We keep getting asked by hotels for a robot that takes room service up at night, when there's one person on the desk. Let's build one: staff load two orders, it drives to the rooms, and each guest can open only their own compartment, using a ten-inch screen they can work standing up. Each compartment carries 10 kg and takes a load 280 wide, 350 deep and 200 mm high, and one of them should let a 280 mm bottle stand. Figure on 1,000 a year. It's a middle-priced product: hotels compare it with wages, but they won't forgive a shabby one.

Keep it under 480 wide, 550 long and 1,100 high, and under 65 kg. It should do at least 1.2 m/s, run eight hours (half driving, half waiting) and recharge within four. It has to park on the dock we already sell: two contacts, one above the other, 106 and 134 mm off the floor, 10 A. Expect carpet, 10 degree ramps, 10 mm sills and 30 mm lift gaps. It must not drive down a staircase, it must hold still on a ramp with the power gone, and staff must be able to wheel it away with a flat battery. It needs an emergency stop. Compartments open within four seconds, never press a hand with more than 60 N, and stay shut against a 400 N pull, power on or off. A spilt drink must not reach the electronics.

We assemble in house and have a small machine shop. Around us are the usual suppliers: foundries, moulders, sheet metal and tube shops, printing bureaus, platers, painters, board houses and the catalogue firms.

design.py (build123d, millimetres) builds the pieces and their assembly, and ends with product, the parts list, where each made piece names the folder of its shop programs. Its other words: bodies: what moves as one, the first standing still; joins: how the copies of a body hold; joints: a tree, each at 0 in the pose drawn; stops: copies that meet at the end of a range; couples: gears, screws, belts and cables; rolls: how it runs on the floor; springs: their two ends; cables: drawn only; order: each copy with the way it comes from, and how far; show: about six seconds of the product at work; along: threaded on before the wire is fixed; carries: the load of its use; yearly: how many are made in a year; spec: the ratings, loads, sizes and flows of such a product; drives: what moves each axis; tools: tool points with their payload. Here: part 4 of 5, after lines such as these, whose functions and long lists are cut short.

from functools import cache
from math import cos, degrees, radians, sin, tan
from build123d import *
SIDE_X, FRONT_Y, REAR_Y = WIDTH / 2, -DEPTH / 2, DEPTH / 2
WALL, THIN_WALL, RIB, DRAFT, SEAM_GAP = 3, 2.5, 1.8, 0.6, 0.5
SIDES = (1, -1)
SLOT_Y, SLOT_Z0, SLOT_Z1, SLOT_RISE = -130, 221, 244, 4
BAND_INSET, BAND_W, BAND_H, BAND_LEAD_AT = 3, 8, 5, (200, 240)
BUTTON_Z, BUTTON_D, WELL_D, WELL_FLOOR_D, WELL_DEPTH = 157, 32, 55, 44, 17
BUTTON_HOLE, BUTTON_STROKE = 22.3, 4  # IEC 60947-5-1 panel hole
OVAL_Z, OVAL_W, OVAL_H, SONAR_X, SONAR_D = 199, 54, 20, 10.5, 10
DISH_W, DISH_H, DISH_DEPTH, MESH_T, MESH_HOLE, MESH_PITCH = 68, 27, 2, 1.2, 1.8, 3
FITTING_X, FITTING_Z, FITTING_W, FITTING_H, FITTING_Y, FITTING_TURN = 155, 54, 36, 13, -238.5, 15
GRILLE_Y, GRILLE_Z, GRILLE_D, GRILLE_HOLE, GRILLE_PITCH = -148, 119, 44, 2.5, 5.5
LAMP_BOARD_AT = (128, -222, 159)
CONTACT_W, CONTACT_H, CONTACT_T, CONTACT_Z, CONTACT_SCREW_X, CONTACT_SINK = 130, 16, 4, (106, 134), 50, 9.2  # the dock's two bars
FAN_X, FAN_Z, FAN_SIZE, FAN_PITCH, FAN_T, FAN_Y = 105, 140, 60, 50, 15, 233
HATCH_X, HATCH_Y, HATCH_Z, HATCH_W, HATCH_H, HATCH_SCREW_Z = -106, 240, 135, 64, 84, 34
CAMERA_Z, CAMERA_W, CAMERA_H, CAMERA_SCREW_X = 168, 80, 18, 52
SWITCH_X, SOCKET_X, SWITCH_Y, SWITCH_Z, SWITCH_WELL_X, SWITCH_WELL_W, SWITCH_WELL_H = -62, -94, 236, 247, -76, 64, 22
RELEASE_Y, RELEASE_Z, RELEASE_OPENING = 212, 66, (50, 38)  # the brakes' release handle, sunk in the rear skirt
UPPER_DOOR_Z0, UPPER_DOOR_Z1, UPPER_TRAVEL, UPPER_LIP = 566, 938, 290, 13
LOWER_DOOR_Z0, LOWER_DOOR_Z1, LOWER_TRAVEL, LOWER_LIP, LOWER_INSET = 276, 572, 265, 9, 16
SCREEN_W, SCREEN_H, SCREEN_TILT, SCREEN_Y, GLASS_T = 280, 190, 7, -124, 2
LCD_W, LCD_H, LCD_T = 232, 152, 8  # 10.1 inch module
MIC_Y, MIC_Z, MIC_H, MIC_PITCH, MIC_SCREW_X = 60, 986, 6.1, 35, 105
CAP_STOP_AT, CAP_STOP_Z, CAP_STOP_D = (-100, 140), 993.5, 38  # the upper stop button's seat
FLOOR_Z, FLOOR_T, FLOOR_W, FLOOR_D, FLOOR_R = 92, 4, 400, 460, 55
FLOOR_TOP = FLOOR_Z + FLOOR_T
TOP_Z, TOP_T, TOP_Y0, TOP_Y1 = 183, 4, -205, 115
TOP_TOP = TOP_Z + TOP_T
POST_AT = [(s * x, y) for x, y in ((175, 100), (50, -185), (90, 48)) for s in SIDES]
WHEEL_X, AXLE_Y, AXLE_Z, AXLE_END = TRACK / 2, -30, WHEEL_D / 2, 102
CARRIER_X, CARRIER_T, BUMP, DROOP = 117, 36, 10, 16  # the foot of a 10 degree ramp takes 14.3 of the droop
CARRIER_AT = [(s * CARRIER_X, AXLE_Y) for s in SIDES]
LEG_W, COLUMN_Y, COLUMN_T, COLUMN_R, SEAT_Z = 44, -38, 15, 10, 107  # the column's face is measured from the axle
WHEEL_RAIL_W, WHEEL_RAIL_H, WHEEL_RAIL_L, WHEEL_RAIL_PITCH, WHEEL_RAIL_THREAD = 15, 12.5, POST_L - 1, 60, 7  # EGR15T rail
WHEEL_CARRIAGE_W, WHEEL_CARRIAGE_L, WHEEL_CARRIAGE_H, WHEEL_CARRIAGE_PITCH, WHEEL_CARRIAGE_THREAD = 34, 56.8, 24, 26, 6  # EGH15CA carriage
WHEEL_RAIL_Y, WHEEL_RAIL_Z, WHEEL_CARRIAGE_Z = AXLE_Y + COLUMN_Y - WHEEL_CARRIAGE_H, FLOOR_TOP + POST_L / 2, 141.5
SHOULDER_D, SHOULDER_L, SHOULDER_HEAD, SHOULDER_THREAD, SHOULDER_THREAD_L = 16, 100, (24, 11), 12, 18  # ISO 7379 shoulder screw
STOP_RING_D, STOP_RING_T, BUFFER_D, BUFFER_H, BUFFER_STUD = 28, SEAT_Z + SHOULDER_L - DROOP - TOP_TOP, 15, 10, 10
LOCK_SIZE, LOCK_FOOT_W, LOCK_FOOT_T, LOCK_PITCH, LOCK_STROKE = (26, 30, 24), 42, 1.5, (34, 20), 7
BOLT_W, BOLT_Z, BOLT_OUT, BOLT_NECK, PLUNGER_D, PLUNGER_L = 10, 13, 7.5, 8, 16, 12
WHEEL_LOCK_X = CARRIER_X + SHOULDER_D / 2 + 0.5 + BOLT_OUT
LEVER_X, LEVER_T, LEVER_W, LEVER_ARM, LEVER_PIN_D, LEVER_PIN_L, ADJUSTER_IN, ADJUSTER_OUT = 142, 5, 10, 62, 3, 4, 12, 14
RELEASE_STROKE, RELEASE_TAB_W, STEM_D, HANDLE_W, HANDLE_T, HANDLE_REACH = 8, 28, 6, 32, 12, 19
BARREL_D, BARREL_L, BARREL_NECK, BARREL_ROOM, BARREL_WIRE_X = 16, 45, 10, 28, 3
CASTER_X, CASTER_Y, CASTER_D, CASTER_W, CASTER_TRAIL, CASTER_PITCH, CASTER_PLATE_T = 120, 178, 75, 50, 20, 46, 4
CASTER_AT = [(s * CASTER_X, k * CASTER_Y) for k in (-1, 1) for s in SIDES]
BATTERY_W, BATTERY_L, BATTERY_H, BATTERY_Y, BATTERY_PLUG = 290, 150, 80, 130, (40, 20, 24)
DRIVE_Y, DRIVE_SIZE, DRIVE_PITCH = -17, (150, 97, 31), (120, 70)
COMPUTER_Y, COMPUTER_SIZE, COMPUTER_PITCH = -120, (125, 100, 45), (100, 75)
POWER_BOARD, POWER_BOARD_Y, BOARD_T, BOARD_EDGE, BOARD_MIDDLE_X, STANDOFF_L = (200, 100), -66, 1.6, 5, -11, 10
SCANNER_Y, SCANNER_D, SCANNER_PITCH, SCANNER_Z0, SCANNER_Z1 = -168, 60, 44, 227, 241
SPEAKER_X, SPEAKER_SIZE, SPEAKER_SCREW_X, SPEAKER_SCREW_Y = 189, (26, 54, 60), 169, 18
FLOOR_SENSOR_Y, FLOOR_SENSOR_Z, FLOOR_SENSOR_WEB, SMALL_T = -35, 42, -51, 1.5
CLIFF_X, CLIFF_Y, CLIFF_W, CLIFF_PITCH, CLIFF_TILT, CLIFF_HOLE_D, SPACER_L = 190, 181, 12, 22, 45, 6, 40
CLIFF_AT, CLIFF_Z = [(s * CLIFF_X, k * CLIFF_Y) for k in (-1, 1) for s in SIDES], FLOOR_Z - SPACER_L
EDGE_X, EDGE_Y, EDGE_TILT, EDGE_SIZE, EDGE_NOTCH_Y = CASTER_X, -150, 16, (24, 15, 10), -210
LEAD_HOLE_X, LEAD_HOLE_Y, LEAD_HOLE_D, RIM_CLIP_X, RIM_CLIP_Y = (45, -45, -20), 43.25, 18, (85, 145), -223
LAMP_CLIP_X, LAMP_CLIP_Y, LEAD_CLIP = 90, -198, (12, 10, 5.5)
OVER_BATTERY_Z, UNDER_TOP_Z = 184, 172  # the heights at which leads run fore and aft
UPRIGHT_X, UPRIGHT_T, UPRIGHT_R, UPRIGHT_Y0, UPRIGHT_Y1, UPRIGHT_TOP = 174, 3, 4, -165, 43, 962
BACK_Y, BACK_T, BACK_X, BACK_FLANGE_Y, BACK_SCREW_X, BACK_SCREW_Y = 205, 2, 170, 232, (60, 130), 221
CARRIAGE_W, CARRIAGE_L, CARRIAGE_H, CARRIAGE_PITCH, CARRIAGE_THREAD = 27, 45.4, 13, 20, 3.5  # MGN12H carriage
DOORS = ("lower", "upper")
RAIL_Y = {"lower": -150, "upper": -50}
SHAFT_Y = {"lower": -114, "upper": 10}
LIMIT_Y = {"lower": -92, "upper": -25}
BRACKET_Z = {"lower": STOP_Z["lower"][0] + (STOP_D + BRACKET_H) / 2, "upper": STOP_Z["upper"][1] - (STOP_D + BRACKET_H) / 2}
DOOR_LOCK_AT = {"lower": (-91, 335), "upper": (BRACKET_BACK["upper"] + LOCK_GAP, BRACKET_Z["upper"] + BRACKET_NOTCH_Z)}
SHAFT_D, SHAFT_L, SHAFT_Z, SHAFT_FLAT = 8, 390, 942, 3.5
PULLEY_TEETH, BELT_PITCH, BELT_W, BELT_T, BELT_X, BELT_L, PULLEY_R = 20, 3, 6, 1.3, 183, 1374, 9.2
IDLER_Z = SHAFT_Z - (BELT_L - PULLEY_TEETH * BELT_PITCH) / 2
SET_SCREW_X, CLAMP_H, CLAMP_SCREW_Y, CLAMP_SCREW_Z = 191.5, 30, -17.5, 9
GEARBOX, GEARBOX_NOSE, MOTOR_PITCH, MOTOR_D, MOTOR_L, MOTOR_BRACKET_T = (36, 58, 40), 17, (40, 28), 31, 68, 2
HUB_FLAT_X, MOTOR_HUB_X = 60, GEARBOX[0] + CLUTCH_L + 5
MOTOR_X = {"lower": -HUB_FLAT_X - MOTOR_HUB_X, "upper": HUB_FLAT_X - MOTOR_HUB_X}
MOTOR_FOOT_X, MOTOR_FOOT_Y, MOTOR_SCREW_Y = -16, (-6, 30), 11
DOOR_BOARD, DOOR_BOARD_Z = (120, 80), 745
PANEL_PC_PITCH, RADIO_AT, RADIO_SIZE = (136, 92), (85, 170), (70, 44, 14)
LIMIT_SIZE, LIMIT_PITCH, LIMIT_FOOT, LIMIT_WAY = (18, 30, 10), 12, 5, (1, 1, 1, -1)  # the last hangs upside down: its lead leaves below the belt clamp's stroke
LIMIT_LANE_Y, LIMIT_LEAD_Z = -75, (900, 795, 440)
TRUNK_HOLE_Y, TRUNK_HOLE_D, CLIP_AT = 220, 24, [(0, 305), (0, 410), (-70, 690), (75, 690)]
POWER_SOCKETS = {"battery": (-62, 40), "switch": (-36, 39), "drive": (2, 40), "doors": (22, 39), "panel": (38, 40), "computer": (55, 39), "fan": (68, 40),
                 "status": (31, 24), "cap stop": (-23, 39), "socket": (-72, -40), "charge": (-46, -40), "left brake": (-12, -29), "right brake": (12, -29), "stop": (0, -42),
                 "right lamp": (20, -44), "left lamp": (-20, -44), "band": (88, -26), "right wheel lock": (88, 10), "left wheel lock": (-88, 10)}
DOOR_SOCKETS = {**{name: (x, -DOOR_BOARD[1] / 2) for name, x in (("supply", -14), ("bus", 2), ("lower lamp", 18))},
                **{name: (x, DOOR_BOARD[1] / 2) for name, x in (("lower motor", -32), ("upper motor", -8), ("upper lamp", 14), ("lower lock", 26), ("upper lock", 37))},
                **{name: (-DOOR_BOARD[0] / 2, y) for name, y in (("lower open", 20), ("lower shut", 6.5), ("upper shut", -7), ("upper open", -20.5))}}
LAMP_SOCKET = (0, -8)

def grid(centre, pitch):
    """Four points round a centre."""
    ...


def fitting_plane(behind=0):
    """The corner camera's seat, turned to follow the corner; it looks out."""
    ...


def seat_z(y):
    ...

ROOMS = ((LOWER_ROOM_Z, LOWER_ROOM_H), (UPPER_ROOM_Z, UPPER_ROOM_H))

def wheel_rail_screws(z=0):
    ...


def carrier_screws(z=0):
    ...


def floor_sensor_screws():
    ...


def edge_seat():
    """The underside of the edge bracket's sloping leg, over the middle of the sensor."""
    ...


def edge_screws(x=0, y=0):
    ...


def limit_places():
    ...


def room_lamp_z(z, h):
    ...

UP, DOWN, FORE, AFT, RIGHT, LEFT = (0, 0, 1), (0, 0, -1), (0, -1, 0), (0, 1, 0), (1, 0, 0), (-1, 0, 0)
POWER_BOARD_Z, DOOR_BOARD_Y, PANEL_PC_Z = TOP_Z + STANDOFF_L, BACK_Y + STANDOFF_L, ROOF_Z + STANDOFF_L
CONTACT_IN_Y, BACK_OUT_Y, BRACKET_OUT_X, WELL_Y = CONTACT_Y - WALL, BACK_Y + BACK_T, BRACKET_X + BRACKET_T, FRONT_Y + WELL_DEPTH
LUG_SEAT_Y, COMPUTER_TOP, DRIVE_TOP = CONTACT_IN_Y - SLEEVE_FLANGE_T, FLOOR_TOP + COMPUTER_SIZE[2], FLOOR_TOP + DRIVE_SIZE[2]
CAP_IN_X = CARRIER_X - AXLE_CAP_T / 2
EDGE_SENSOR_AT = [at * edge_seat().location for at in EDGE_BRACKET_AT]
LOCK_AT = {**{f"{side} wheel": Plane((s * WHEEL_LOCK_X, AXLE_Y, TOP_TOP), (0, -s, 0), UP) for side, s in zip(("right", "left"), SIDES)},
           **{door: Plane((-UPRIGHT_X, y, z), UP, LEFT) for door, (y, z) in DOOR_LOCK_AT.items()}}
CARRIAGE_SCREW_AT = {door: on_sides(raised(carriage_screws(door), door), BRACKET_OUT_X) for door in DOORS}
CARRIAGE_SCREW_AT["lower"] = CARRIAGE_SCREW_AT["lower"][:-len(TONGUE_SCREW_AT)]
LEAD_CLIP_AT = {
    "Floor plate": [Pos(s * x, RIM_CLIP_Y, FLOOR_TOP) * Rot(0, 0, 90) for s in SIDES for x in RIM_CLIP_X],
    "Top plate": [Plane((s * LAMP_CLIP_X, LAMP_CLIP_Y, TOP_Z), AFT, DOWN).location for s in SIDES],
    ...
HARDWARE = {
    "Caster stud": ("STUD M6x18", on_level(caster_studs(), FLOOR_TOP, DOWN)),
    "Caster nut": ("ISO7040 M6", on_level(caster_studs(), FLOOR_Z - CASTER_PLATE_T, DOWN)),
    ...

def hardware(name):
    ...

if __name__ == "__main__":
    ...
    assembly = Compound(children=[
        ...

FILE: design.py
        *hardware("Upper support screw"),  # Upper support screw
        *hardware("Power standoff"),  # Power standoff
        *hardware("Power board screw"),  # Power board screw
        *hardware("Hanger screw"),  # Hanger screw
        *hardware("Seam nut"),  # Seam nut
        *hardware("Seam screw"),  # Seam screw
        *hardware("Shell screw"),  # Shell screw
        *hardware("Corner lamp screw"),  # Corner lamp screw
        *hardware("Fan screw"),  # Fan screw
        *hardware("Camera screw"),  # Camera screw
        *hardware("Hatch screw"),  # Hatch screw
        *hardware("Bar screw"),  # Bar screw
        *hardware("Bar washer"),  # Bar washer
        *hardware("Bar nut"),  # Bar nut
        *hardware("Socket nut"),  # Socket nut
        *hardware("Foot screw"),  # Foot screw
        *hardware("Deck screw"),  # Deck screw
        *hardware("Frame screw"),  # Frame screw
        *hardware("Shelf nut"),  # Shelf nut
        *hardware("Shelf screw"),  # Shelf screw
        *hardware("Roof nut"),  # Roof nut
        *hardware("Roof screw"),  # Roof screw
        *hardware("Roof standoff"),  # Roof standoff
        *hardware("Panel computer screw"),  # Panel computer screw
        *hardware("Back nut"),  # Back nut
        *hardware("Back standoff"),  # Back standoff
        *hardware("Door board screw"),  # Door board screw
        *hardware("Back screw"),  # Back screw
        *hardware("Back foot screw"),  # Back foot screw
        *hardware("Liner screw"),  # Liner screw
        *hardware("Room lamp screw"),  # Room lamp screw
        *hardware("Rail screw"),  # Rail screw
        *hardware("Limit screw"),  # Limit screw
        *hardware("Idler screw"),  # Idler screw
        *hardware("Motor screw"),  # Motor screw
        *hardware("Motor foot screw"),  # Motor foot screw
        *hardware("Set screw"),  # Set screw
        *hardware("Carriage screw"),  # Carriage screw
        *hardware("Tongue screw"),  # Tongue screw
        *hardware("Clamp screw"),  # Clamp screw
        *hardware("Door screw"),  # Door screw
        *hardware("Rod screw"),  # Rod screw
        *hardware("Header screw"),  # Header screw
        *hardware("Side panel screw"),  # Side panel screw
        *hardware("Cap insert"),  # Cap insert
        *hardware("Cap screw"),  # Cap screw
        *hardware("Microphone screw"),  # Microphone screw
        *hardware("Rear panel screw"),  # Rear panel screw
    ])


def made(folder, material, finish, **more):
    return {"folder": folder, "material": material, "finish": finish, **more}


def bought(name, finish, material, grams, **more):
    return {"bought": name, "finish": finish, "material": material, "grams": grams, **more}


def threads(d, starts, way, depth, male=False, fine=0):
    pitch = fine or {3: 0.5, 4: 0.7, 5: 0.8, 6: 1, 8: 1.25, 12: 1.75, 22: 1}[d]
    return [{"male": male, "d": d, "pitch": pitch, "from": list(p), "to": list(Vector(p) + Vector(way) * depth)} for p in starts]


def copies(name, *numbers):
    """Names of copies; without numbers, all of a standard part."""
    return [f"{name}-{k}" for k in numbers or range(1, len(HARDWARE[name][1]) + 1)]


def run(name, first, count):
    return copies(name, *range(first, first + count))


def put(names, way=UP, travel=60):
    return {"put": names if isinstance(names, list) else [names if names[0] == "@" or names[-1].isdigit() else f"{names}-1"], "from": list(way), "travel": travel}


def fit(name, *numbers, travel=30):
    """Steps that bring standard parts in along their axes, those of one direction together."""
    ways = {}
    for copy in copies(name, *numbers):
        axis = Plane(HARDWARE[name][1][int(copy.rpartition("-")[2]) - 1]).z_dir
        ways.setdefault(tuple(round(v) for v in axis), []).append(copy)
    return [put(names, way, travel) for way, names in ways.items()]


def unit(name, steps, way, travel):
    """Built on the bench, then brought in whole."""
    return [{"group": name, "steps": [{"put": steps[0]["put"]}, *steps[1:]]}, put(f"@{name}", way, travel)]


def cable(d, *corners, first="frame", bend=3.3, finish="black rubber"):
    """A cable along straight runs whose corners are bent to so many diameters."""
    points = [Vector(p) for p in corners]
    ways = [(b - a).normalized() for a, b in zip(points, points[1:])]
    through = [(points[0], ways[0])]
    for p, a, b in zip(points[1:], ways, ways[1:]):
        reach = bend * d * tan(radians(a.get_angle(b)) / 2)
        through += [(p - a * reach, a), (p + b * reach, b)]
    through.append((points[-1], ways[-1]))
    return {"d": d, "finish": finish, "through": [["frame" if k else first, [round(v, 2) for v in p], [round(v, 4) for v in way]] for k, (p, way) in enumerate(through)]}


def power_socket(name, z):
    """From a height down into a socket of the power board."""
    x, y = POWER_SOCKETS[name]
    return [(x, y + POWER_BOARD_Y, z), (x, y + POWER_BOARD_Y, POWER_BOARD_Z + BOARD_T)]


def to_power(name, low, high=222, shift=0, y=16):
    """From under the top plate through its window to the power board."""
    x = POWER_SOCKETS[name][0] + shift
    return [(x, y, low), (x, y, high), *[(x, py, z) for _, py, z in power_socket(name, high)]]


def to_computer(x, z=UNDER_TOP_Z, y=COMPUTER_Y + 28):
    """Down into a socket of the computer."""
    return [(x, y, z), (x, y, COMPUTER_TOP)]


def over_battery(x, y, lane):
    """Up behind the battery and across its top into a lane."""
    return [(x, y, OVER_BATTERY_Z), (lane, BATTERY_Y + 20, OVER_BATTERY_Z)]


def under_top(lane, port):
    """From a lane over the battery, under the top plate to the computer."""
    return [(lane, 50, OVER_BATTERY_Z), (lane, 25, UNDER_TOP_Z), *to_computer(port)]


def along_rim(s, k, x):
    """From x through the clips on the floor plate's front rim, then up to the computer; k counts the lanes from the front."""
    y, z, riser, port = RIM_CLIP_Y + 3 * (k - 1), FLOOR_TOP + LEAD_CLIP[2] / 2, s * (63 + 4 * k), s * (43 + 7 * k)
    return [(s * x, y, z), (riser, y, z), (riser, -185, 155), (riser, -160, 155), (port, -135, 155), *to_computer(port, 155, COMPUTER_Y + 8)]


def from_axle(s, y, x, z, turn):
    """Out of the hub's axle, rearward from x = turn, and up through the floor plate."""
    return [(s * (AXLE_END + 5), AXLE_Y + y, AXLE_Z), (s * turn, AXLE_Y + y, AXLE_Z), *[(s * x, 28, AXLE_Z)] * (turn > x), (s * x, LEAD_HOLE_Y, AXLE_Z), (s * x, LEAD_HOLE_Y, z)]


def release_cable(side, s):
    """The sheath from a brake's adjuster under the floor plate to the barrel, and the wire in it from lever to handle."""
    x, y = s * BARREL_WIRE_X, AXLE_Y + LEVER_ARM
    sheath = cable(4, (s * (CAP_IN_X - ADJUSTER_OUT), y, AXLE_Z), (s * 60, y, AXLE_Z), (s * 60, 95, AXLE_Z), (x, 135, RELEASE_Z), (x, RELEASE_Y - BARREL_L, RELEASE_Z),
                   first=f"{side} suspension", bend=6)
    start, end = [f"{side} lever", [s * LEVER_X, y, AXLE_Z], [-s, 0, 0]], ["release handle", [x, RELEASE_Y - BARREL_ROOM, RELEASE_Z], list(AFT)]
    return [sheath, {"d": 1.5, "finish": "steel", "through": [start, *sheath["through"], end]}]


def wheel_lock_lead(side, s):
    x, name = s * (WHEEL_LOCK_X + LOCK_SIZE[1] / 2), f"{side} wheel lock"
    y = POWER_BOARD_Y + POWER_SOCKETS[name][1]
    return cable(2.5, (x, AXLE_Y - LOCK_SIZE[0] / 2, TOP_TOP + 4), (x, y, TOP_TOP + 4), (x, y, 216), *power_socket(name, 216))


def edge_lead(at, s):
    """Over the scanner slot's roof, and down through the top plate's front window."""
    x, y, z = (at * Pos(0, EDGE_SIZE[1] / 2, -EDGE_SIZE[2] / 2)).position
    return cable(2.5, (x, y, z), (x, -123.5, z), (s * 28, -123.5, z), (s * 28, -123.5, 165), *to_computer(s * 28, 165, COMPUTER_Y + 20))


def from_well(x, depth, name):
    """From the switch well, above the rear notch, to the power board."""
    return [(x, SWITCH_Y - depth, SWITCH_Z), (x, 190, SWITCH_Z), (POWER_SOCKETS[name][0], 90, SWITCH_Z), *power_socket(name, SWITCH_Z)]


def door_socket(name):
    """The middle of its mouth, at the board's edge."""
    x, z = DOOR_SOCKETS[name]
    return -x, DOOR_BOARD_Y + BOARD_T + (5.2 if name == "supply" else 2.6), DOOR_BOARD_Z + z


def to_door(name, x=None, z=None):
    """Along the back frame, level from x or upright from z, into a socket of the door board."""
    end = door_socket(name)
    return [(end[0] if x is None else x, end[1], end[2] if z is None else z), end]


def door_lock_lead(door, height):
    """Up through the clips on the left upright, and behind the trunks to the door board."""
    (y, z), wall, (x, back, _) = DOOR_LOCK_AT[door], -UPRIGHT_X - LEAD_CLIP[2] / 2, door_socket(f"{door} lock")
    y += LOCK_SIZE[1] / 2
    return cable(2.5, (wall, y, z + LOCK_SIZE[0] / 2), (wall, y, height), (wall, back, height), (-130, 229, height), (x, 229, height), (x, 229, 830), *to_door(f"{door} lock", z=805))

def limit_lead(name, k, height, x, *jog):
    """Through the clips on the right upright, outside the strokes of carriages and belt clamps."""
    y, z = limit_places()[k]
    wall, back = UPRIGHT_X + LEAD_CLIP[2] / 2, door_socket(name)[1]
    rise = jog[-1][0] if jog else y
    return cable(2.5, (wall, y, z + LIMIT_WAY[k] * LIMIT_SIZE[1] / 2), *[(wall, *p) for p in jog], (wall, rise, height), (wall, back, height), (x, back, height), *to_door(name, x))


def trunk(x, y, z):
    """Rearward under the body floor, then up through its grommet."""
    return [(x, 170, z), (x, y, z)]


WHITE, BLUE, DARK, ALU, ZINC = "#e9eaf2 plastic", "#1a6fdd paint", "dark grey paint", "aluminium", "zinc steel"
STEEL, SHEET, BAR, ALLOY, MILLED = "mild steel S235", "steel DC01", "free-cutting steel 11SMnPb30", "aluminium 5052-H32", "aluminium 6061-T6"
SHAFTING = "hardened shaft steel"
HUB = "hub servo motor 5.5 inch 24 V 150 W with 1024-line encoder and spring-applied brake 6 N m with release lever"
CASTER, WHEEL_GUIDE = "twin-wheel swivel castor 75 mm, 50 kg, with plate", f"linear guide EGH15CA on an EGR15T rail, {WHEEL_RAIL_L} mm"
LOCK, RELEASE = f"solenoid bolt 24 V 3 W, continuous duty, sprung out, stroke {LOCK_STROKE}, holds 1000 N", "locking pull handle M16 for two Bowden cables"
GUIDE, BEARING, IDLER = "linear guide MGN12H, 600 mm, two carriages", "flanged ball bearing F608ZZ", "idler pulley 3M 20 teeth on ball bearings, bore 5"
GEARMOTOR, SCANNER = "DC motor 24 V 20 W with self-locking worm gearbox 30:1, hollow shaft, slip clutch 0.8 N m and Hall encoder", "laser scanner with brushless motor 5 V 2 W, 30 m"
STOP = "emergency stop button 22 mm, latching, twist release"
HANDS = (("right", 1, RIGHT), ("left", 2, LEFT))
CORNERS = ("front right", "front left", "rear right", "rear left")
LAMP_BACK_Y, LAMP_SOCKET_Z, LAMP_LANE_Z = LAMP_BOARD_AT[1] + BOARD_T, LAMP_BOARD_AT[2] + LAMP_SOCKET[1], TOP_Z - LEAD_CLIP[2] / 2
CAMERA_LEAD = fitting_plane(2).from_local_coords((8, FITTING_H / 2 - 0.5, 0))


def among(name, groups, key):
    """The copies of one group of places."""
    keys = list(groups)
    return run(name, 1 + sum(len(groups[other]) for other in keys[:keys.index(key)]), len(groups[key]))


def lead_clips(base):
    return among("Lead clip", LEAD_CLIP_AT, base)


def caster(k):
    return [f"Caster plate-{k}", f"Caster fork-{k}", f"Caster wheels-{k}"]


def lock_steps(k, way):
    return [put([f"Lock case-{k}", f"Lock bolt-{k}"], way, 40), *fit("Lock screw", *range(4 * k - 3, 4 * k + 1))]


def wheel_unit(side, k, out):
    return [*unit(f"{side} wheel unit", [
        put(f"Guide block-{k}"), put([f"Wheel rail-{k}", f"Wheel carriage-{k}"], AFT, 30), *fit("Wheel rail screw", 2 * k - 1, 2 * k),
        put(f"Wheel carrier-{k}", AFT, 30), *fit("Carrier screw", *range(4 * k - 3, 4 * k + 1)), put(f"Buffer-{k}", UP, 20),
        put([f"Hub stator-{k}", f"Hub rotor-{k}", f"Tyre-{k}", f"Release lever-{k}"], out), put(f"Axle cap-{k}", DOWN, 90), *fit("Axle screw", 2 * k - 1, 2 * k, travel=45)], UP, 200),
        put(f"Cable adjuster-{k}", (-out[0], 0, 0), 20)]


def edge_unit(side, k, _):
    return unit(f"{side} edge sensor", [put(f"Edge bracket-{k}"), put(f"Edge sensor-{k}", tuple(-edge_seat().z_dir), 20),
                                        put(run("Edge sensor screw", 2 * k - 1, 2), tuple(edge_seat().z_dir), 15)], DOWN, 30)


def upright_unit(side, k, out):
    rails = [put([f"Rail-{2 * k - 1 + j}", *run("Carriage", 4 * k - 3 + 2 * j, 2)], out) for j in (0, 1)]
    bearings = [put([f"Bearing outer ring-{j}", f"Bearing inner ring-{j}"], out, 20) for j in (2 * k - 1, 2 * k)]
    idlers = [put([f"Idler sleeve-{j}", f"Idler-{j}"], out, 30) for j in (2 * k - 1, 2 * k)]
    electrics = [put(run("Limit sensor", 1, 4), out, 30), *fit("Limit screw")] if side == "right" else [*lock_steps(3, out), *lock_steps(4, out)]
    return unit(f"{side} upright", [
        put(f"{side.title()} upright"), *rails, *fit("Rail screw", *range(12 * k - 11, 12 * k + 1)), put(run("Rail stop", 4 * k - 3, 4), out, 15),
        *electrics, put(lead_clips(f"{side.title()} upright"), out, 20), *bearings, *idlers, put(f"Idler bar-{k}", (-out[0], 0, 0), 20), *fit("Idler screw", 2 * k - 1, 2 * k)], UP, 100)


def door_drive(door, k):
    return [*unit(f"{door} motor", [put([f"Door motor-{k}", f"Motor hub-{k}"]), put(f"Motor bracket-{k}", LEFT, 20), *fit("Motor screw", *range(4 * k - 3, 4 * k + 1))], UP, 80),
            put(f"Cross shaft-{k}", RIGHT, 420), *fit("Motor foot screw", 2 * k - 1, 2 * k, travel=12), put(f"Pulley-{k}", RIGHT, 30), put(f"Pulley-{k + 2}", LEFT, 30),
            *fit("Set screw", *range(3 * k - 2, 3 * k + 1)), put(f"Belt clamp-{k}", RIGHT, 40), put(f"Belt clamp-{k + 2}", LEFT, 40),
            {"put": copies("Belt", k, k + 2), "in_place": "threaded"}]


def liner_unit(door, k):
    return unit(f"{door} compartment", [put(f"{door.title()} liner"), put(f"Room lens-{k}", AFT, 20), put(f"Lamp board-{k + 2}", AFT, 20), *fit("Room lamp screw", 2 * k - 1, 2 * k)], AFT, 460)


def door_unit(door, k):
    return [*unit(f"{door} leaf", [put(f"{door.title()} door"), put(run(f"{door.title()} bracket", 1, 2), AFT, 40), *fit("Door screw", *range(6 * k - 5, 6 * k + 1), travel=15)], FORE, 260),
            *fit("Carriage screw", *[int(copy.rpartition("-")[2]) for copy in among("Carriage screw", CARRIAGE_SCREW_AT, door)]), *fit("Clamp screw", *range(4 * k - 3, 4 * k + 1))]


def door_bodies(door, k, *more):
    return {f"{door} door": [f"{door.title()} door-1", *run(f"{door.title()} bracket", 1, 2), *run("Carriage", 2 * k - 1, 2), *run("Carriage", 2 * k + 3, 2), *copies("Belt clamp", k, k + 2),
                             *run("Door screw", 6 * k - 5, 6), *among("Carriage screw", CARRIAGE_SCREW_AT, door), *run("Clamp screw", 4 * k - 3, 4), *more],
            f"{door} shaft": [f"Cross shaft-{k}", f"Motor hub-{k}", *copies("Pulley", k, k + 2), *copies("Bearing inner ring", k, k + 2), *run("Set screw", 3 * k - 2, 3)],
            f"{door} right idler": [f"Idler-{k}"], f"{door} left idler": [f"Idler-{k + 2}"]}


def hinge(name, on, at, axis):
    return {"name": name, "type": "hinge", "on": on, "moves": name, "at": list(at), "axis": list(axis)}


def slide(name, at, axis, travel, **more):
    return {"name": name, "type": "slide", "on": "frame", "moves": name, "at": list(at), "axis": list(axis), "range": list(travel), **more}


product = {
    "name": "Hotel delivery robot",
    "yearly": 1000,
    "pieces": {
        "Floor plate": made("floor_plate", STEEL, DARK),
        "Top plate": made("top_plate", STEEL, DARK),
        "Chassis post": made("chassis_post", BAR, ZINC),
        "Guide block": made("guide_block", MILLED, ALU),
        "Body support": made("body_support", BAR, ZINC),
        "Wheel carrier": made("wheel_carrier", MILLED, ALU),
        "Wheel spring": made("wheel_spring", "spring steel", "blackened steel"),
        "Axle cap": made("axle_cap", MILLED, ALU),
        "Battery strap": made("battery_strap", SHEET, ZINC),
        "Sensor bracket": made("sensor_bracket", SHEET, "black paint"),
        "Edge bracket": made("edge_bracket", SHEET, ZINC),
        "Seam hanger": made("seam_hanger", SHEET, ZINC),
        "Charging bar": made("charging_bar", "brass C360", "nickel"),
        "Front shell": made("front_shell", "PC-ABS", WHITE),
        "Rear shell": made("rear_shell", "PC-ABS", WHITE),
        "Right lens": made("right_lens", "PC", "#a9adc0 plastic"),
        "Left lens": made("left_lens", "PC", "#a9adc0 plastic"),
        "Oval window": made("oval_window", "PC", "#6d7590 plastic"),
        "Sensor bezel": made("sensor_bezel", "ABS", "#3a3a46 plastic"),
        "Hatch": made("hatch", "ABS", WHITE),
        "Body floor": made("body_floor", STEEL, DARK),
        "Right upright": made("right_upright", ALLOY, ALU),
        "Left upright": made("left_upright", ALLOY, ALU),
        "Shelf": made("shelf", SHEET, ZINC),
        "Roof": made("roof", SHEET, ZINC),
        "Back frame": made("back_frame", ALLOY, ALU),
        "Liner pad": made("liner_pad", "foam", "black foam"),
        "Guard rod": made("guard_rod", "stainless steel 304", "stainless steel"),
        "Lower liner": made("lower_liner", "ABS", "#d4d4d8 plastic"),
        "Upper liner": made("upper_liner", "ABS", "#d4d4d8 plastic"),
        "Room lens": made("room_lens", "PC", "white plastic"),
        "Front frame": made("front_frame", "ABS", WHITE),
        "Deck": made("deck", "ABS", WHITE),
        "Header": made("header", "ABS", WHITE),
        "Cross shaft": made("cross_shaft", SHAFTING, "steel"),
        "Idler bar": made("idler_bar", STEEL, ZINC),
        "Belt clamp": made("belt_clamp", "PA6-GF30", "black plastic"),
        "Motor bracket": made("motor_bracket", SHEET, ZINC),
        "Lower bracket": made("lower_bracket", SHEET, "black paint"),
        "Upper bracket": made("upper_bracket", SHEET, "black paint"),
        "Lock tongue": made("lock_tongue", STEEL, ZINC),
        "Lower door": made("lower_door", "PC-ABS", BLUE),
        "Upper door": made("upper_door", "PC-ABS", BLUE),
        "Side panel": made("side_panel", "ABS", WHITE),
        "Panel stiffener": made("panel_stiffener", STEEL, ZINC),
        "Rear panel": made("rear_panel", "ABS", WHITE),
        "Cap": made("cap", "ABS", WHITE),
        "Power board": made("power_board", "FR4", "green plastic"),
        "Door board": made("door_board", "FR4", "green plastic"),
        "Lamp board": made("lamp_board", "FR4", "white plastic"),
        "Hub stator": bought(HUB, "steel", "steel", 1650),
        "Hub rotor": bought(HUB, "dark grey paint", "aluminium", 1000),
        "Tyre": bought(HUB, "black rubber", "rubber", 280),
        "Release lever": bought(HUB, ZINC, "steel", 35),
        "Cable adjuster": bought("Bowden cable adjuster M6 with lock nut", ZINC, "steel", 7, threads=threads(6, [(0, 0, 0)], DOWN, ADJUSTER_IN, True)),
        "Release barrel": bought(RELEASE, ZINC, "steel", 60, threads=threads(BARREL_D, [(0, 0, 0)], DOWN, 20, True, 1.5)),
        "Release handle": bought(RELEASE, "#b0121e plastic", "PA6", 20),
        "Wheel rail": bought(WHEEL_GUIDE, "steel", "steel", 108, threads=threads(5, [(0, 0, z) for _, z in wheel_rail_screws()], AFT, WHEEL_RAIL_THREAD)),
        "Wheel carriage": bought(WHEEL_GUIDE, "steel", "steel", 150, threads=threads(4, [(x, WHEEL_CARRIAGE_H, z) for x, z in carrier_screws()], FORE, WHEEL_CARRIAGE_THREAD)),
        "Shoulder screw": bought(f"shoulder screw ISO 7379 {SHOULDER_D} x {SHOULDER_L}, M{SHOULDER_THREAD}", "blackened steel", "steel", 208,
                                 threads=threads(SHOULDER_THREAD, [(0, 0, 0)], DOWN, SHOULDER_THREAD_L, True)),
        "Stop ring": bought(f"self-adhesive rubber washer {SHOULDER_D + 1} x {STOP_RING_D} x {STOP_RING_T}", "black rubber", "rubber", 2),
        "Buffer": bought(f"rubber buffer {BUFFER_D} x {BUFFER_H}, M4 stud", "black rubber", "rubber", 5, threads=threads(4, [(0, 0, 0)], DOWN, BUFFER_STUD, True)),
        "Lock case": bought(LOCK, ZINC, "steel", 85),
        "Lock bolt": bought(LOCK, "steel", "steel", 30),
        "Caster plate": bought(CASTER, "blackened steel", "steel", 120),
        "Caster fork": bought(CASTER, "black paint", "steel", 190),
        "Caster wheels": bought(CASTER, "black rubber", "rubber", 160),
        "Battery": bought("LiFePO4 battery pack 25.6 V 24 Ah with protection board, thermistor, CAN charge gauge, plug and 25 A breaker", "#22303f plastic", "ABS", 5400),
        "Battery pad": bought("self-adhesive foam strip 25 x 3", "black foam", "foam", 1),
        "Servo drive": bought("dual hub servo drive 24 V 2 x 15 A, CAN, stop input", "black paint", "aluminium", 420, threads=threads(4, [(*p, 0) for p in grid((0, 0), DRIVE_PITCH)], UP, 8)),
        "Computer": bought("navigation computer 12 V 15 W with inertial unit and amplifier", ALU, "aluminium", 600, threads=threads(4, [(*p, 0) for p in grid((0, 0), COMPUTER_PITCH)], UP, 8)),
        "Scanner base": bought(SCANNER, "black plastic", "PC", 130, threads=threads(3, [(*p, 0) for p in grid((0, 0), (SCANNER_PITCH, SCANNER_PITCH))], UP, 7)),
        "Scanner head": bought(SCANNER, "black plastic", "PC", 55),
        "Floor sensor": bought("optical floor sensor 5 V 0.2 W", "black plastic", "ABS", 12, threads=threads(3, [(x, 0, 0) for x, _ in floor_sensor_screws()], DOWN, 7)),
        "Cliff sensor": bought("infrared drop-off sensor 5 V 0.1 W", "black plastic", "ABS", 4),
        "Cliff spacer": bought(f"hexagon spacer M3 x {SPACER_L} with a stud of {FLOOR_T}", ZINC, "steel", 8,
                               threads=threads(3, [(0, 0, 0)], UP, FLOOR_T, True) + threads(3, [(0, 0, -SPACER_L)], UP, 8)),
        "Cliff grommet": bought("rubber grommet for a 6 mm hole", "black rubber", "rubber", 0.3),
        "Edge sensor": bought("laser range sensor 5 V 0.35 W, 2 degree beam, 8 m, 100 Hz", "black plastic", "PC", 4, threads=threads(3, [(*p, 0) for p in edge_screws()], DOWN, 4.5)),
        "Speaker": bought("boxed speaker 8 ohm 5 W", "black plastic", "ABS", 90),
        "Lead grommet": bought("rubber grommet for an 18 mm hole", "black rubber", "rubber", 1.2),
        "Trunk grommet": bought("rubber grommet for a 24 mm hole", "black rubber", "rubber", 1.5),
        "Rear trim": bought("clip-on rubber edge trim with steel core for 4 mm plate, 390 long", "black rubber", "rubber", 6),
        "Front trim": bought("rubber edge trim for 4 mm plate, 185 long", "black rubber", "rubber", 3),
        "Cable clip": bought("self-adhesive wire saddle 23 x 18", "white plastic", "PA6", 2),
        "Lead clip": bought("self-adhesive flat cable clip 10 x 3.5", "white plastic", "PA6", 0.4),
        "Light band": bought("side-bending LED strip lamp in an opal PVC sheath, 12 V 3 W, 8 x 5, 560 long", "#cfdcf2 plastic", "PVC", 28),
        "Sonar": bought("ultrasonic sensor 5 V 0.1 W, two transducers", "#5c637a plastic", "ABS", 10),
        "Stop switch": bought(STOP, "#d8d8de plastic", "PA6", 10, threads=threads(22, [(0, 0, 0)], DOWN, 18, True)),
        "Stop button": bought(STOP, "#b0121e plastic", "PA6", 10),
        "Stop contacts": bought("contact block 2 NC 24 V 3 A with M22 ring", "black plastic", "PA6", 30, threads=threads(22, [(0, 0, -WALL)], DOWN, 17)),
        "Corner camera": bought("time-of-flight 3D camera 5 V 1 W", "#8a8a96 plastic", "PC", 6),
        "Dock camera": bought("depth camera 5 V 2 W, USB", "black plastic", "aluminium", 60),
        "Fan": bought("fan 60 x 15, 12 V 1.5 W", "black plastic", "PBT-GF30", 35),
        "Ring lug": bought("crimp ring terminal M4", "tin", "copper", 1),
        "Bar sleeve": bought("flanged brass spacer 4.3 x 7 x 4.5", "brass", "brass", 1.6),
        "Main switch": {"bought": "SWITCH rocker", "finish": "black plastic"},
        "Charge socket": {"bought": "JACK 5.5x2.1"},
        "Rail": bought(GUIDE, "steel", "steel", 390),
        "Carriage": bought(GUIDE, "steel", "steel", 54, threads=threads(3, [(CARRIAGE_H, *p) for p in grid((0, 0), (CARRIAGE_PITCH, CARRIAGE_PITCH))], LEFT, CARRIAGE_THREAD)),
        "Rail stop": bought("rubber stop plug for size 12 rail", "black rubber", "rubber", 0.7),
        "Limit sensor": bought("shielded inductive proximity sensor 24 V NPN, 5 mm range", "#d9a520 plastic", "PBT-GF30", 10),
        "Bearing outer ring": bought(BEARING, "steel", "steel", 9),
        "Bearing inner ring": bought(BEARING, "steel", "steel", 4),
        "Pulley": bought("timing pulley 3M 20 teeth, bore 8", ALU, "aluminium", 10, threads=threads(4, [(SET_SCREW_X - BELT_X, 0, 7.5)], DOWN, 3.5)),
        "Idler": bought(IDLER, ALU, "aluminium", 7),
        "Idler sleeve": bought(IDLER, "steel", "steel", 6),
        "Belt": bought(f"timing belt {BELT_L}-3M-{BELT_W}", "black rubber", "rubber", 20),
        "Door motor": bought(GEARMOTOR, ZINC, "zinc", 330, threads=threads(4, [(0, *p) for p in grid((MOTOR_SCREW_Y, 0), MOTOR_PITCH)], RIGHT, 8)),
        "Motor hub": bought(GEARMOTOR, "steel", "steel", 95, threads=threads(4, [(MOTOR_HUB_X, 0, 7.5)], DOWN, 3.5)),
        "Panel computer": bought("Android board computer 24 V 8 W, wide-range input, with heat sink", "#1d3c2a plastic", "FR4", 160),
        "Radio": bought("radio module 5 V 3 W: Wi-Fi, 4G and LoRa, three antennas", "black plastic", "ABS", 70),
        "Screen": bought("10.1 inch touch display 1280 x 800, 5 V 4 W, on foam tape", "#3a3130 plastic", "glass", 520),
        "Microphones": bought("six-microphone array 5 V 0.5 W, USB", "green plastic", "FR4", 20),
        "Microphone seal": bought("self-adhesive foam ring 14 x 3 x 2", "black foam", "foam", 0.1),
        "Cap stud": bought("keyhole stud M5, neck 7, head 12", ZINC, "steel", 4, threads=threads(5, [(0, 0, 0)], DOWN, 7, True)),
        **{name: {"bought": code} for name, (code, _) in HARDWARE.items()},
        "Seam screw": bought("wafer head screw M4 x 6, head 10", ZINC, "steel", 1.2, threads=threads(4, [(0, 0, 0)], DOWN, 6, True)),
    },
    "bodies": {
        "frame": [],
        **{f"{side} suspension": [*[f"{name}-{k}" for name in ("Wheel carrier", "Wheel carriage", "Axle cap", "Hub stator", "Shoulder screw", "Buffer", "Cable adjuster")],
                                  *run("Carrier screw", 4 * k - 3, 4), *run("Axle screw", 2 * k - 1, 2)] for side, k, _ in HANDS},
        **{f"{side} lever": [f"Release lever-{k}"] for side, k, _ in HANDS},
        **{f"{name} lock": [f"Lock bolt-{k}"] for k, name in enumerate(LOCK_AT, 1)},
        **{f"{side} wheel": [f"Hub rotor-{k}", f"Tyre-{k}"] for side, k, _ in HANDS},
        **{f"{corner} swivel": [f"Caster fork-{k}"] for k, corner in enumerate(CORNERS, 1)},
        **{f"{corner} caster": [f"Caster wheels-{k}"] for k, corner in enumerate(CORNERS, 1)},
        **door_bodies("lower", 1, "Lock tongue-1", *copies("Tongue screw")), **door_bodies("upper", 2),
        "scanner": ["Scanner head-1"], "stop button": ["Stop button-1"], "cap stop button": ["Stop button-2"], "release handle": ["Release handle-1"],
    },
    "joins": [
        *[[f"Hub stator-{k}", f"Axle cap-{k}", "clamp"] for k in (1, 2)],
        *[[copy, f"Seam hanger-{1 + k // 2}", "press"] for k, copy in enumerate(copies("Seam nut"))],
        *[[copy, f"{sheet}-1", "press"] for name, sheet in (("Caster stud", "Floor plate"), ("Power standoff", "Top plate"), ("Shelf nut", "Shelf"), ("Roof nut", "Roof"), ("Roof standoff", "Roof"), ("Back nut", "Back frame"),
                                                            ("Back standoff", "Back frame"), ("Cap insert", "Cap")) for copy in copies(name)],
        *[[f"Bearing outer ring-{j}", f"{side.title()} upright-1", "press"] for side, k, _ in HANDS for j in (2 * k - 1, 2 * k)],
        *[[f"Rail stop-{j}", f"Rail-{(j + 1) // 2}", "press"] for j in range(1, 9)],
        *[[copy, base, "glue"] for base, names in (("Back frame-1", run("Cable clip", 1, len(CLIP_AT))), ("Microphones-1", run("Microphone seal", 1, 6)), ("Battery strap-1", ["Battery pad-1"]),
                                                   ("Top plate-1", run("Stop ring", 1, 2))) for copy in names],
        *[[f"{a}-1", f"{b}-1", "glue"] for a, b in (("Right lens", "Front shell"), ("Left lens", "Front shell"), ("Oval window", "Front shell"), ("Sonar", "Oval window"), ("Sensor bezel", "Front shell"),
                                                    ("Corner camera", "Sensor bezel"), ("Room lens", "Lower liner"), ("Screen", "Cap"), ("Radio", "Roof"), ("Liner pad", "Body floor"), ("Light band", "Front shell"))],
        *[[copy, f"{base}-1", "glue"] for base in LEAD_CLIP_AT for copy in lead_clips(base)],
        *[[f"Panel stiffener-{k}", f"Side panel-{k}", "glue"] for k in (1, 2)],
        # A bead of silicone in each collar seals the liner to the front frame
        *[[f"{door.title()} liner-1", "Front frame-1", "glue"] for door in DOORS],
        ["Room lens-2", "Upper liner-1", "glue"], ["Liner pad-2", "Shelf-1", "glue"], ["Main switch-1", "Rear shell-1", "snap"], ["Rear trim-1", "Top plate-1", "clamp"],
    ],
    "joints": [
        *[slide(f"{side} suspension", (out[0] * CARRIER_X, WHEEL_RAIL_Y, WHEEL_CARRIAGE_Z), UP, (-DROOP, BUMP), after={f"{side} wheel lock": LOCK_STROKE}) for side, _, out in HANDS],
        *[hinge(f"{side} wheel", f"{side} suspension", (out[0] * WHEEL_X, AXLE_Y, AXLE_Z), RIGHT) for side, _, out in HANDS],
        *[hinge(f"{side} lever", f"{side} suspension", (out[0] * LEVER_X, AXLE_Y, AXLE_Z), (0, 0, out[0])) for side, _, out in HANDS],
        slide("release handle", (0, RELEASE_Y, RELEASE_Z), AFT, (0, RELEASE_STROKE), holds_by=["Release handle-1", "Release barrel-1"]),
        *[slide(f"{name} lock", seat.from_local_coords((0, 0, BOLT_Z)), seat.y_dir, (0, LOCK_STROKE)) for name, seat in LOCK_AT.items()],
        *[hinge(f"{corner} swivel", "frame", (x, y, FLOOR_Z - 9), UP) for corner, (x, y) in zip(CORNERS, CASTER_AT)],
        *[hinge(f"{corner} caster", f"{corner} swivel", (x, y + CASTER_TRAIL, CASTER_D / 2), RIGHT) for corner, (x, y) in zip(CORNERS, CASTER_AT)],
        slide("lower door", (0, RAIL_Y["lower"], BRACKET_Z["lower"]), UP, (0, LOWER_TRAVEL), after={"lower lock": LOCK_STROKE}),
        slide("upper door", (0, RAIL_Y["upper"], BRACKET_Z["upper"]), DOWN, (0, UPPER_TRAVEL), after={"upper lock": LOCK_STROKE}),
        *[hinge(f"{door} shaft", "frame", (0, SHAFT_Y[door], SHAFT_Z), RIGHT) for door in DOORS],
        *[hinge(f"{door} {side} idler", "frame", (out[0] * BELT_X, SHAFT_Y[door], IDLER_Z), RIGHT) for door in DOORS for side, _, out in HANDS],
        hinge("scanner", "frame", (0, SCANNER_Y, SLOT_Z0), UP),
        slide("stop button", (0, WELL_Y, BUTTON_Z), AFT, (0, BUTTON_STROKE), holds_by=["Stop button-1", "Stop switch-1"]),
        slide("cap stop button", (*CAP_STOP_AT, CAP_STOP_Z), DOWN, (0, BUTTON_STROKE), holds_by=["Stop button-2", "Stop switch-2"]),
    ],
    "stops": [
        *[{"joint": f"{side} suspension", "at": at, "between": pair} for side, k, _ in HANDS
          for at, pair in ((BUMP, [f"Buffer-{k}", "Top plate-1"]), (-DROOP, [f"Shoulder screw-{k}", f"Stop ring-{k}"]))],
        *[{"joint": f"{name} lock", "at": at, "between": [f"Lock bolt-{k}", f"Lock case-{k}"]} for k, name in enumerate(LOCK_AT, 1) for at in (0, LOCK_STROKE)],
        *[{"joint": "release handle", "at": at, "between": ["Release handle-1", "Release barrel-1"]} for at in (0, RELEASE_STROKE)],
        *[{"joint": joint, "at": at, "between": [f"Carriage-{carriage}", f"Rail stop-{stop}"]}
          for joint, at, carriage, stop in (("lower door", 0, 2, 1), ("lower door", LOWER_TRAVEL, 1, 2), ("upper door", 0, 3, 4), ("upper door", UPPER_TRAVEL, 4, 3))],
        *[{"joint": joint, "at": at, "between": [f"Stop button-{k}", f"Stop switch-{k}"]} for k, joint in enumerate(("stop button", "cap stop button"), 1) for at in (0, BUTTON_STROKE)],
    ],
    "couples": [
        *[{"follows": f"{door} shaft", "drive": f"{door} door", "ratio": way * 360 / (PULLEY_TEETH * BELT_PITCH), "between": [f"Pulley-{k}", f"Belt clamp-{k}"], "belt": f"Belt-{k}"}
          for door, k, way in zip(DOORS, (1, 2), (-1, 1))],
        *[{"follows": f"{door} {side} idler", "drive": f"{door} shaft", "between": [f"Idler-{k + 2 * j - 2}", f"Pulley-{k + 2 * j - 2}"], "belt": f"Belt-{k + 2 * j - 2}"}
          for k, door in enumerate(DOORS, 1) for side, j, _ in HANDS],
        *[{"follows": f"{side} lever", "drive": "release handle", "ratio": degrees(1 / LEVER_ARM), "cable": True} for side, _, _ in HANDS],
    ],
    "springs": [{"copy": f"Wheel spring-{k}", "from": [f"{side} suspension", [*at, SEAT_Z]], "to": ["frame", [*at, TOP_Z]]} for (side, k, _), at in zip(HANDS, CARRIER_AT)],
    "drives": [
        # Holding 78 kg on 10 degrees takes 4.6 N m a wheel and a grip of 0.44, and rolling down 3.8. The servo drive brakes with 4.5 N m at most, which keeps the tail down;
        # harder stops, and those on a ramp, are left to the brakes, with the wheel locks shut.
        *[{"joint": f"{side} wheel", "by": [f"Hub stator-{k}", f"Hub rotor-{k}"], "rated": 5, "peak": 12, "speed": 1230, "brake": True} for side, k, _ in HANDS],
        # 0.5 N m at 1 A and 100 rpm, on pulleys of 19.1 pitch diameter. The bridges pass 0.7 and 0.58 A, and the upper one 0.98 A while it lifts,
        # so that drive and weight (12 and 19 N) stay under 50 N on a finger, and the controller reverses when the encoder lags.
        *[{"joint": f"{door} door", "by": [f"Door motor-{k}", f"Motor hub-{k}"], "rated": rated, "peak": peak, "speed": 100, "brake": True} for door, k, rated, peak in zip(DOORS, (1, 2), (36, 30), (36, 51))],
        # With the left side panel off, a door's bolt can be pushed back by hand.
        *[{"joint": f"{name} lock", "by": [f"Lock case-{k}", f"Lock bolt-{k}"], "rated": 3, "peak": 8, "speed": 100} for k, name in enumerate(LOCK_AT, 1)],
        {"joint": "scanner", "by": ["Scanner base-1", "Scanner head-1"], "rated": 0.005, "peak": 0.015, "speed": 3600},
    ],
    "rolls": {"along": list(FORE), "wheels": [*[[f"{side} wheel", f"Tyre-{k}"] for side, k, _ in HANDS], *[[f"{corner} caster", f"Caster wheels-{k}"] for k, corner in enumerate(CORNERS, 1)]]},
    "tools": [{"on": f"{door.title()} liner-1", "at": [0, 0, z - h / 2], "payload_kg": 10} for door, (z, h) in zip(DOORS, ROOMS)],
    "carries": [{"on": [f"{door.title()} liner-1"], "newtons": 100} for door in DOORS],
    # Rails: battery 25.6 V, through its plug and breaker behind the hatch, fused 30 A on the power board; the charging bars (10 A) and the socket (4 A) each feed it through a fuse and diodes.
    # Switched 25.6 V (main switch, 5 A): panel computer, and the 12 V 3 A converter for computer, fan, corner lamps and light band (2.9 A at most).
    # Run 25.6 V 1.1 A (main switch and one contact of each stop button, in series): relay coil, precharge, both brakes and wheel locks, and the door board's stop input.
    # Motor bus 25.6 V 20 A: from the relay, which closes only when a resistor has charged the bus to 83%.
    # Either stop button drops relay and brakes at once, so wheels and doors stop. Their other contacts feed the servo drive's stop input, also in series:
    # from the power board through the cap's button, back to the board, and on through the front one.
    # Hub motors and their encoders: servo drive, on the motor bus, one lead each through the axle; CAN from the computer.
    # Brakes and wheel locks: one switch on the power board, released by the computer; each brake's lead goes through its axle.
    # Two Bowden cables open the brakes from the rear handle. Before it sets off, the computer tries the brakes against the motors, and so finds a handle that was left out.
    # Door motors, their encoders, two door locks, four limit sensors and two compartment lamps: door board, on the motor bus; CAN from the computer.
    # The computer reads the battery's gauge by CAN, and by the status lead the dock's voltage, run and the motor bus (a welded relay); that lead also switches brakes and lamps.
    # 5 V from the computer's ports: scanner, sonar, both cameras, floor, edge and drop-off sensors; its amplifier drives the speakers.
    # 5 V from the panel computer's ports: screen, microphones, radio. Ethernet joins the two computers.
    # Leads are drawn on their shortest way, without their plugs and the service loops of cap and base shells, which lie on the plates
    "cables": [
        cable(7, (HATCH_X - 10, 217, HATCH_Z + BATTERY_PLUG[2]), *over_battery(HATCH_X - 10, 217, POWER_SOCKETS["battery"][0]), *to_power("battery", OVER_BATTERY_Z, 232, y=22), finish="red rubber"),
        cable(3, (HATCH_X + 10, 217, HATCH_Z + BATTERY_PLUG[2]), *over_battery(HATCH_X + 10, 217, -54), *under_top(-54, -54)),
        cable(7, *to_power("drive", DRIVE_TOP, 232, y=22), finish="red rubber"),
        *[cable(3, (16 - CONTACT_SCREW_X, LUG_SEAT_Y - 2.5, z), (x, LUG_SEAT_Y - 2.5, z), (x, 213, z + 18), *over_battery(x, 213, POWER_SOCKETS["charge"][0] + shift),
                *to_power("charge", OVER_BATTERY_Z, shift=shift), finish=finish) for z, x, shift, finish in zip(CONTACT_Z, (-19, -23.5), (2.5, -2.5), ("red rubber", "black rubber"))],
        cable(4, *from_well(SOCKET_X, 13, "socket")), cable(4, *from_well(SWITCH_X, 17, "switch")),
        cable(3, (0, WELL_Y + WALL + 36, BUTTON_Z), (0, -131, BUTTON_Z), (0, -131, 212), *power_socket("stop", 212), finish="yellow rubber"),
        cable(3.5, (*CAP_STOP_AT, CAP_STOP_Z - WALL - 36), (*CAP_STOP_AT, 942), (CAP_STOP_AT[0], 165, 942), (-60, 200, 942), (-12, 226, 942), (-12, 226, 880), (75, 224, 820), (75, 224, 640),
              (8, 231, 480), (0, 225.5, 425), (0, 225.5, 235), (0, 140, 235), (-23, 60, 235), *power_socket("cap stop", 235), finish="yellow rubber"),
        cable(3, (-8, WELL_Y + WALL + 36, BUTTON_Z), (-8, -178, BUTTON_Z), (-34, -150, BUTTON_Z), (-34, -110, UNDER_TOP_Z), (-34, 5, UNDER_TOP_Z), (-34, 5, DRIVE_TOP), finish="yellow rubber"),
        *[cable(2.5, (s * LAMP_BOARD_AT[0], LAMP_BACK_Y, LAMP_SOCKET_Z), (s * LAMP_BOARD_AT[0], -208, LAMP_SOCKET_Z), (s * 110, LAMP_CLIP_Y, LAMP_LANE_Z), (s * 40, LAMP_CLIP_Y, LAMP_LANE_Z),
                (s * 20, -170, 168), (s * 20, -131, 168), (s * 20, -131, 212), *power_socket(name, 212)) for s, name in zip(SIDES, ("right lamp", "left lamp"))],
        cable(2, (BAND_LEAD_AT[0], SLOT_Y - 3, BAND_LEAD_AT[1]), (BAND_LEAD_AT[0], POWER_BOARD_Y + POWER_SOCKETS["band"][1], BAND_LEAD_AT[1]), *power_socket("band", BAND_LEAD_AT[1])),
        cable(2, (FAN_X, FAN_Y - 8, FAN_Z + FAN_SIZE / 2), *over_battery(FAN_X, FAN_Y - 8, POWER_SOCKETS["fan"][0]), *to_power("fan", OVER_BATTERY_Z)),
        *[cable(4, *to_computer(POWER_SOCKETS[name][0])[::-1], *to_power(name, UNDER_TOP_Z)) for name in ("computer", "status")],
        *[cable(5, *from_axle(s, -1.6, 43, 150, 43), (s * 43, 8, 150), (s * 43, 8, DRIVE_TOP), first=f"{side} suspension") for s, (side, _, _) in zip(SIDES, HANDS)],
        *[cable(2.5, *from_axle(s, 2.7, 48.5, 160, 62), *to_power(f"{side} brake", 160, y=20), first=f"{side} suspension") for s, (side, _, _) in zip(SIDES, HANDS)],
        *[part for s, (side, _, _) in zip(SIDES, HANDS) for part in (*release_cable(side, s), wheel_lock_lead(side, s))],
        *[edge_lead(at, s) for at, s in zip(EDGE_SENSOR_AT, SIDES)],
        cable(3, (-27, 5, DRIVE_TOP), (-27, 5, UNDER_TOP_Z), *to_computer(-27)),
        cable(3.5, (12, SCANNER_Y + SCANNER_D / 2 - 1, 200), (12, -127, 200), (12, -127, 165), *to_computer(12, 165, COMPUTER_Y + 20)),

        cable(2.5, (15, FRONT_Y + DISH_DEPTH + WALL + 11.2, OVAL_Z), (15, -214, OVAL_Z), (35, -214, OVAL_Z), (35, -214, 153), *to_computer(35, 153, COMPUTER_Y + 8)),
        cable(2.5, tuple(CAMERA_LEAD), (CAMERA_LEAD.X, CAMERA_LEAD.Y, FLOOR_TOP + LEAD_CLIP[2] / 2), *along_rim(1, 0, 153)),
        cable(2.5, (-8, FLOOR_SENSOR_Y + 10, FLOOR_SENSOR_Z - 5), (-8, -14, FLOOR_SENSOR_Z - 5), (LEAD_HOLE_X[2], 0, 78), (LEAD_HOLE_X[2], LEAD_HOLE_Y, 78),
              (LEAD_HOLE_X[2], LEAD_HOLE_Y, UNDER_TOP_Z), *to_computer(LEAD_HOLE_X[2])),
        *[cable(2.5, (s * CLIFF_X, -CLIFF_Y, CLIFF_Z), (s * CLIFF_X, -CLIFF_Y, 109), (s * 175, -212, 109), *along_rim(s, 1, 163)) for s in SIDES],
        *[cable(2.5, (s * CLIFF_X, CLIFF_Y, CLIFF_Z), *over_battery(s * CLIFF_X, CLIFF_Y, s * 72), *under_top(s * 72, s * 60)) for s in SIDES],
        *[cable(2.5, (s * SPEAKER_X, GRILLE_Y - SPEAKER_SIZE[1] / 2, 130), (s * SPEAKER_X, -187, 130), (s * 159, -200, 115), *along_rim(s, 2, 159)) for s in SIDES],
        cable(3.5, (20, FAN_Y - 12, CAMERA_Z + 5), (20, 208, OVER_BATTERY_Z), *under_top(20, 20)),
        cable(5, *power_socket("doors", 237)[::-1], (22, 110, 237), *trunk(5, 222, 237), (5, 222, 560), *to_door("supply", z=670), finish="red rubber"),
        cable(4, *power_socket("panel", 252)[::-1], (38, 60, 252), *trunk(-5, 223, 238), (-5, 223, 540), (-66, 223, 640), (-66, 223, 800), (-28, 223, 880), (-28, 223, 930), (-28, 176, 930)),
        cable(4.5, *to_computer(43)[::-1], (43, 20, UNDER_TOP_Z), (43, 20, 246), (-3, 150, 246), (-3, 215, 246), (-3, 215, 420), (-74, 217, 600), (-74, 217, 810), (-36, 217, 890), (-36, 217, 930),
              (-36, 176, 930), finish="blue rubber"),
        cable(3, *to_computer(49)[::-1], (49, 26, UNDER_TOP_Z), (49, 26, 246), *trunk(4, 215, 246), (4, 215, 420), (10, 215, 470), (10, 215, 540), *to_door("bus", z=670)),
        cable(2.5, (0, BACK_Y + BOARD_T, room_lamp_z(*ROOMS[0]) + LAMP_SOCKET[1]), (0, 217, room_lamp_z(*ROOMS[0]) + LAMP_SOCKET[1]), (0, 217, 560), *to_door("lower lamp", z=670)),
        cable(2.5, (0, BACK_Y + BOARD_T, room_lamp_z(*ROOMS[1]) + LAMP_SOCKET[1]), (0, 217, room_lamp_z(*ROOMS[1]) + LAMP_SOCKET[1]), (0, 217, 835), *to_door("upper lamp", z=805)),
        cable(4, (MOTOR_X["lower"] + 18, -15, SHAFT_Z + MOTOR_D / 2), (MOTOR_X["lower"] + 18, -15, 972), (MOTOR_X["lower"] + 18, 30, 972), (32, 185, 955), *to_door("lower motor", z=955)),
        cable(4, (MOTOR_X["upper"] + 18, SHAFT_Y["upper"] + GEARBOX[1] - GEARBOX_NOSE + MOTOR_L, SHAFT_Z), (MOTOR_X["upper"] + 18, 145, SHAFT_Z), (8, 190, SHAFT_Z), *to_door("upper motor", z=SHAFT_Z)),
        limit_lead("lower shut", 0, LIMIT_LEAD_Z[0] - 1.5, 132, (LIMIT_Y["lower"], 460), (LIMIT_LANE_Y + 1.5, 500)),
        limit_lead("lower open", 1, LIMIT_LEAD_Z[0] + 1.5, 126, (LIMIT_Y["lower"], 705), (LIMIT_LANE_Y - 1.5, 740)),
        limit_lead("upper shut", 2, LIMIT_LEAD_Z[1], 138),
        limit_lead("upper open", 3, LIMIT_LEAD_Z[2], 126),
        door_lock_lead("lower", LIMIT_LEAD_Z[0] + 1.5), door_lock_lead("upper", LIMIT_LEAD_Z[0] - 1.5),
        cable(4, (-55, 74, 930), (-55, 52, 930), (-25, 26, 962), (-25, -70, 962), (-25, -70, seat_z(-70) - GLASS_T - LCD_T - 0.3)),
        cable(3, (-25, 74, 930), (-25, MIC_Y, 930), (-25, MIC_Y, MIC_Z - BOARD_T)),
        cable(3, (-15, 164, 925), (RADIO_AT[0] - RADIO_SIZE[0] / 2, 164, 925)),
    ],
    "order": [
        {"put": ["Floor plate-1"]}, put(copies("Caster stud"), UP, 25), put(run("Lead grommet", 1, len(LEAD_HOLE_X)), UP, 15), put(lead_clips("Floor plate"), UP, 15),
        *[put(caster(k), DOWN) for k in range(1, len(CASTER_AT) + 1)], *fit("Caster nut", travel=12),
        put(["Release barrel-1", "Release handle-1"], AFT, 90), *fit("Release nut", travel=50),
        *unit("floor sensor", [put("Sensor bracket"), put("Floor sensor", DOWN, 20), *fit("Floor sensor screw", travel=15)], DOWN, 60), *fit("Sensor bracket screw"),
        put(run("Cliff grommet", 1, len(CLIFF_AT)), UP, 15), put(run("Cliff spacer", 1, 2 * len(CLIFF_AT)), DOWN, 30), put(run("Cliff sensor", 1, len(CLIFF_AT)), DOWN, 30), *fit("Cliff sensor screw"),
        put(["Servo drive-1", "Computer-1"]), *fit("Case screw"), put(run("Speaker", 1, 2), UP, 120), *fit("Speaker screw"),
        *[step for hand in HANDS for step in wheel_unit(*hand)], put(run("Chassis post", 1, len(POST_AT)), UP, 120), *fit("Lower post screw"),
        # With the wheels hanging free, the top plate is pressed down on the springs with 130 N
        put(run("Wheel spring", 1, 2), UP, 100),
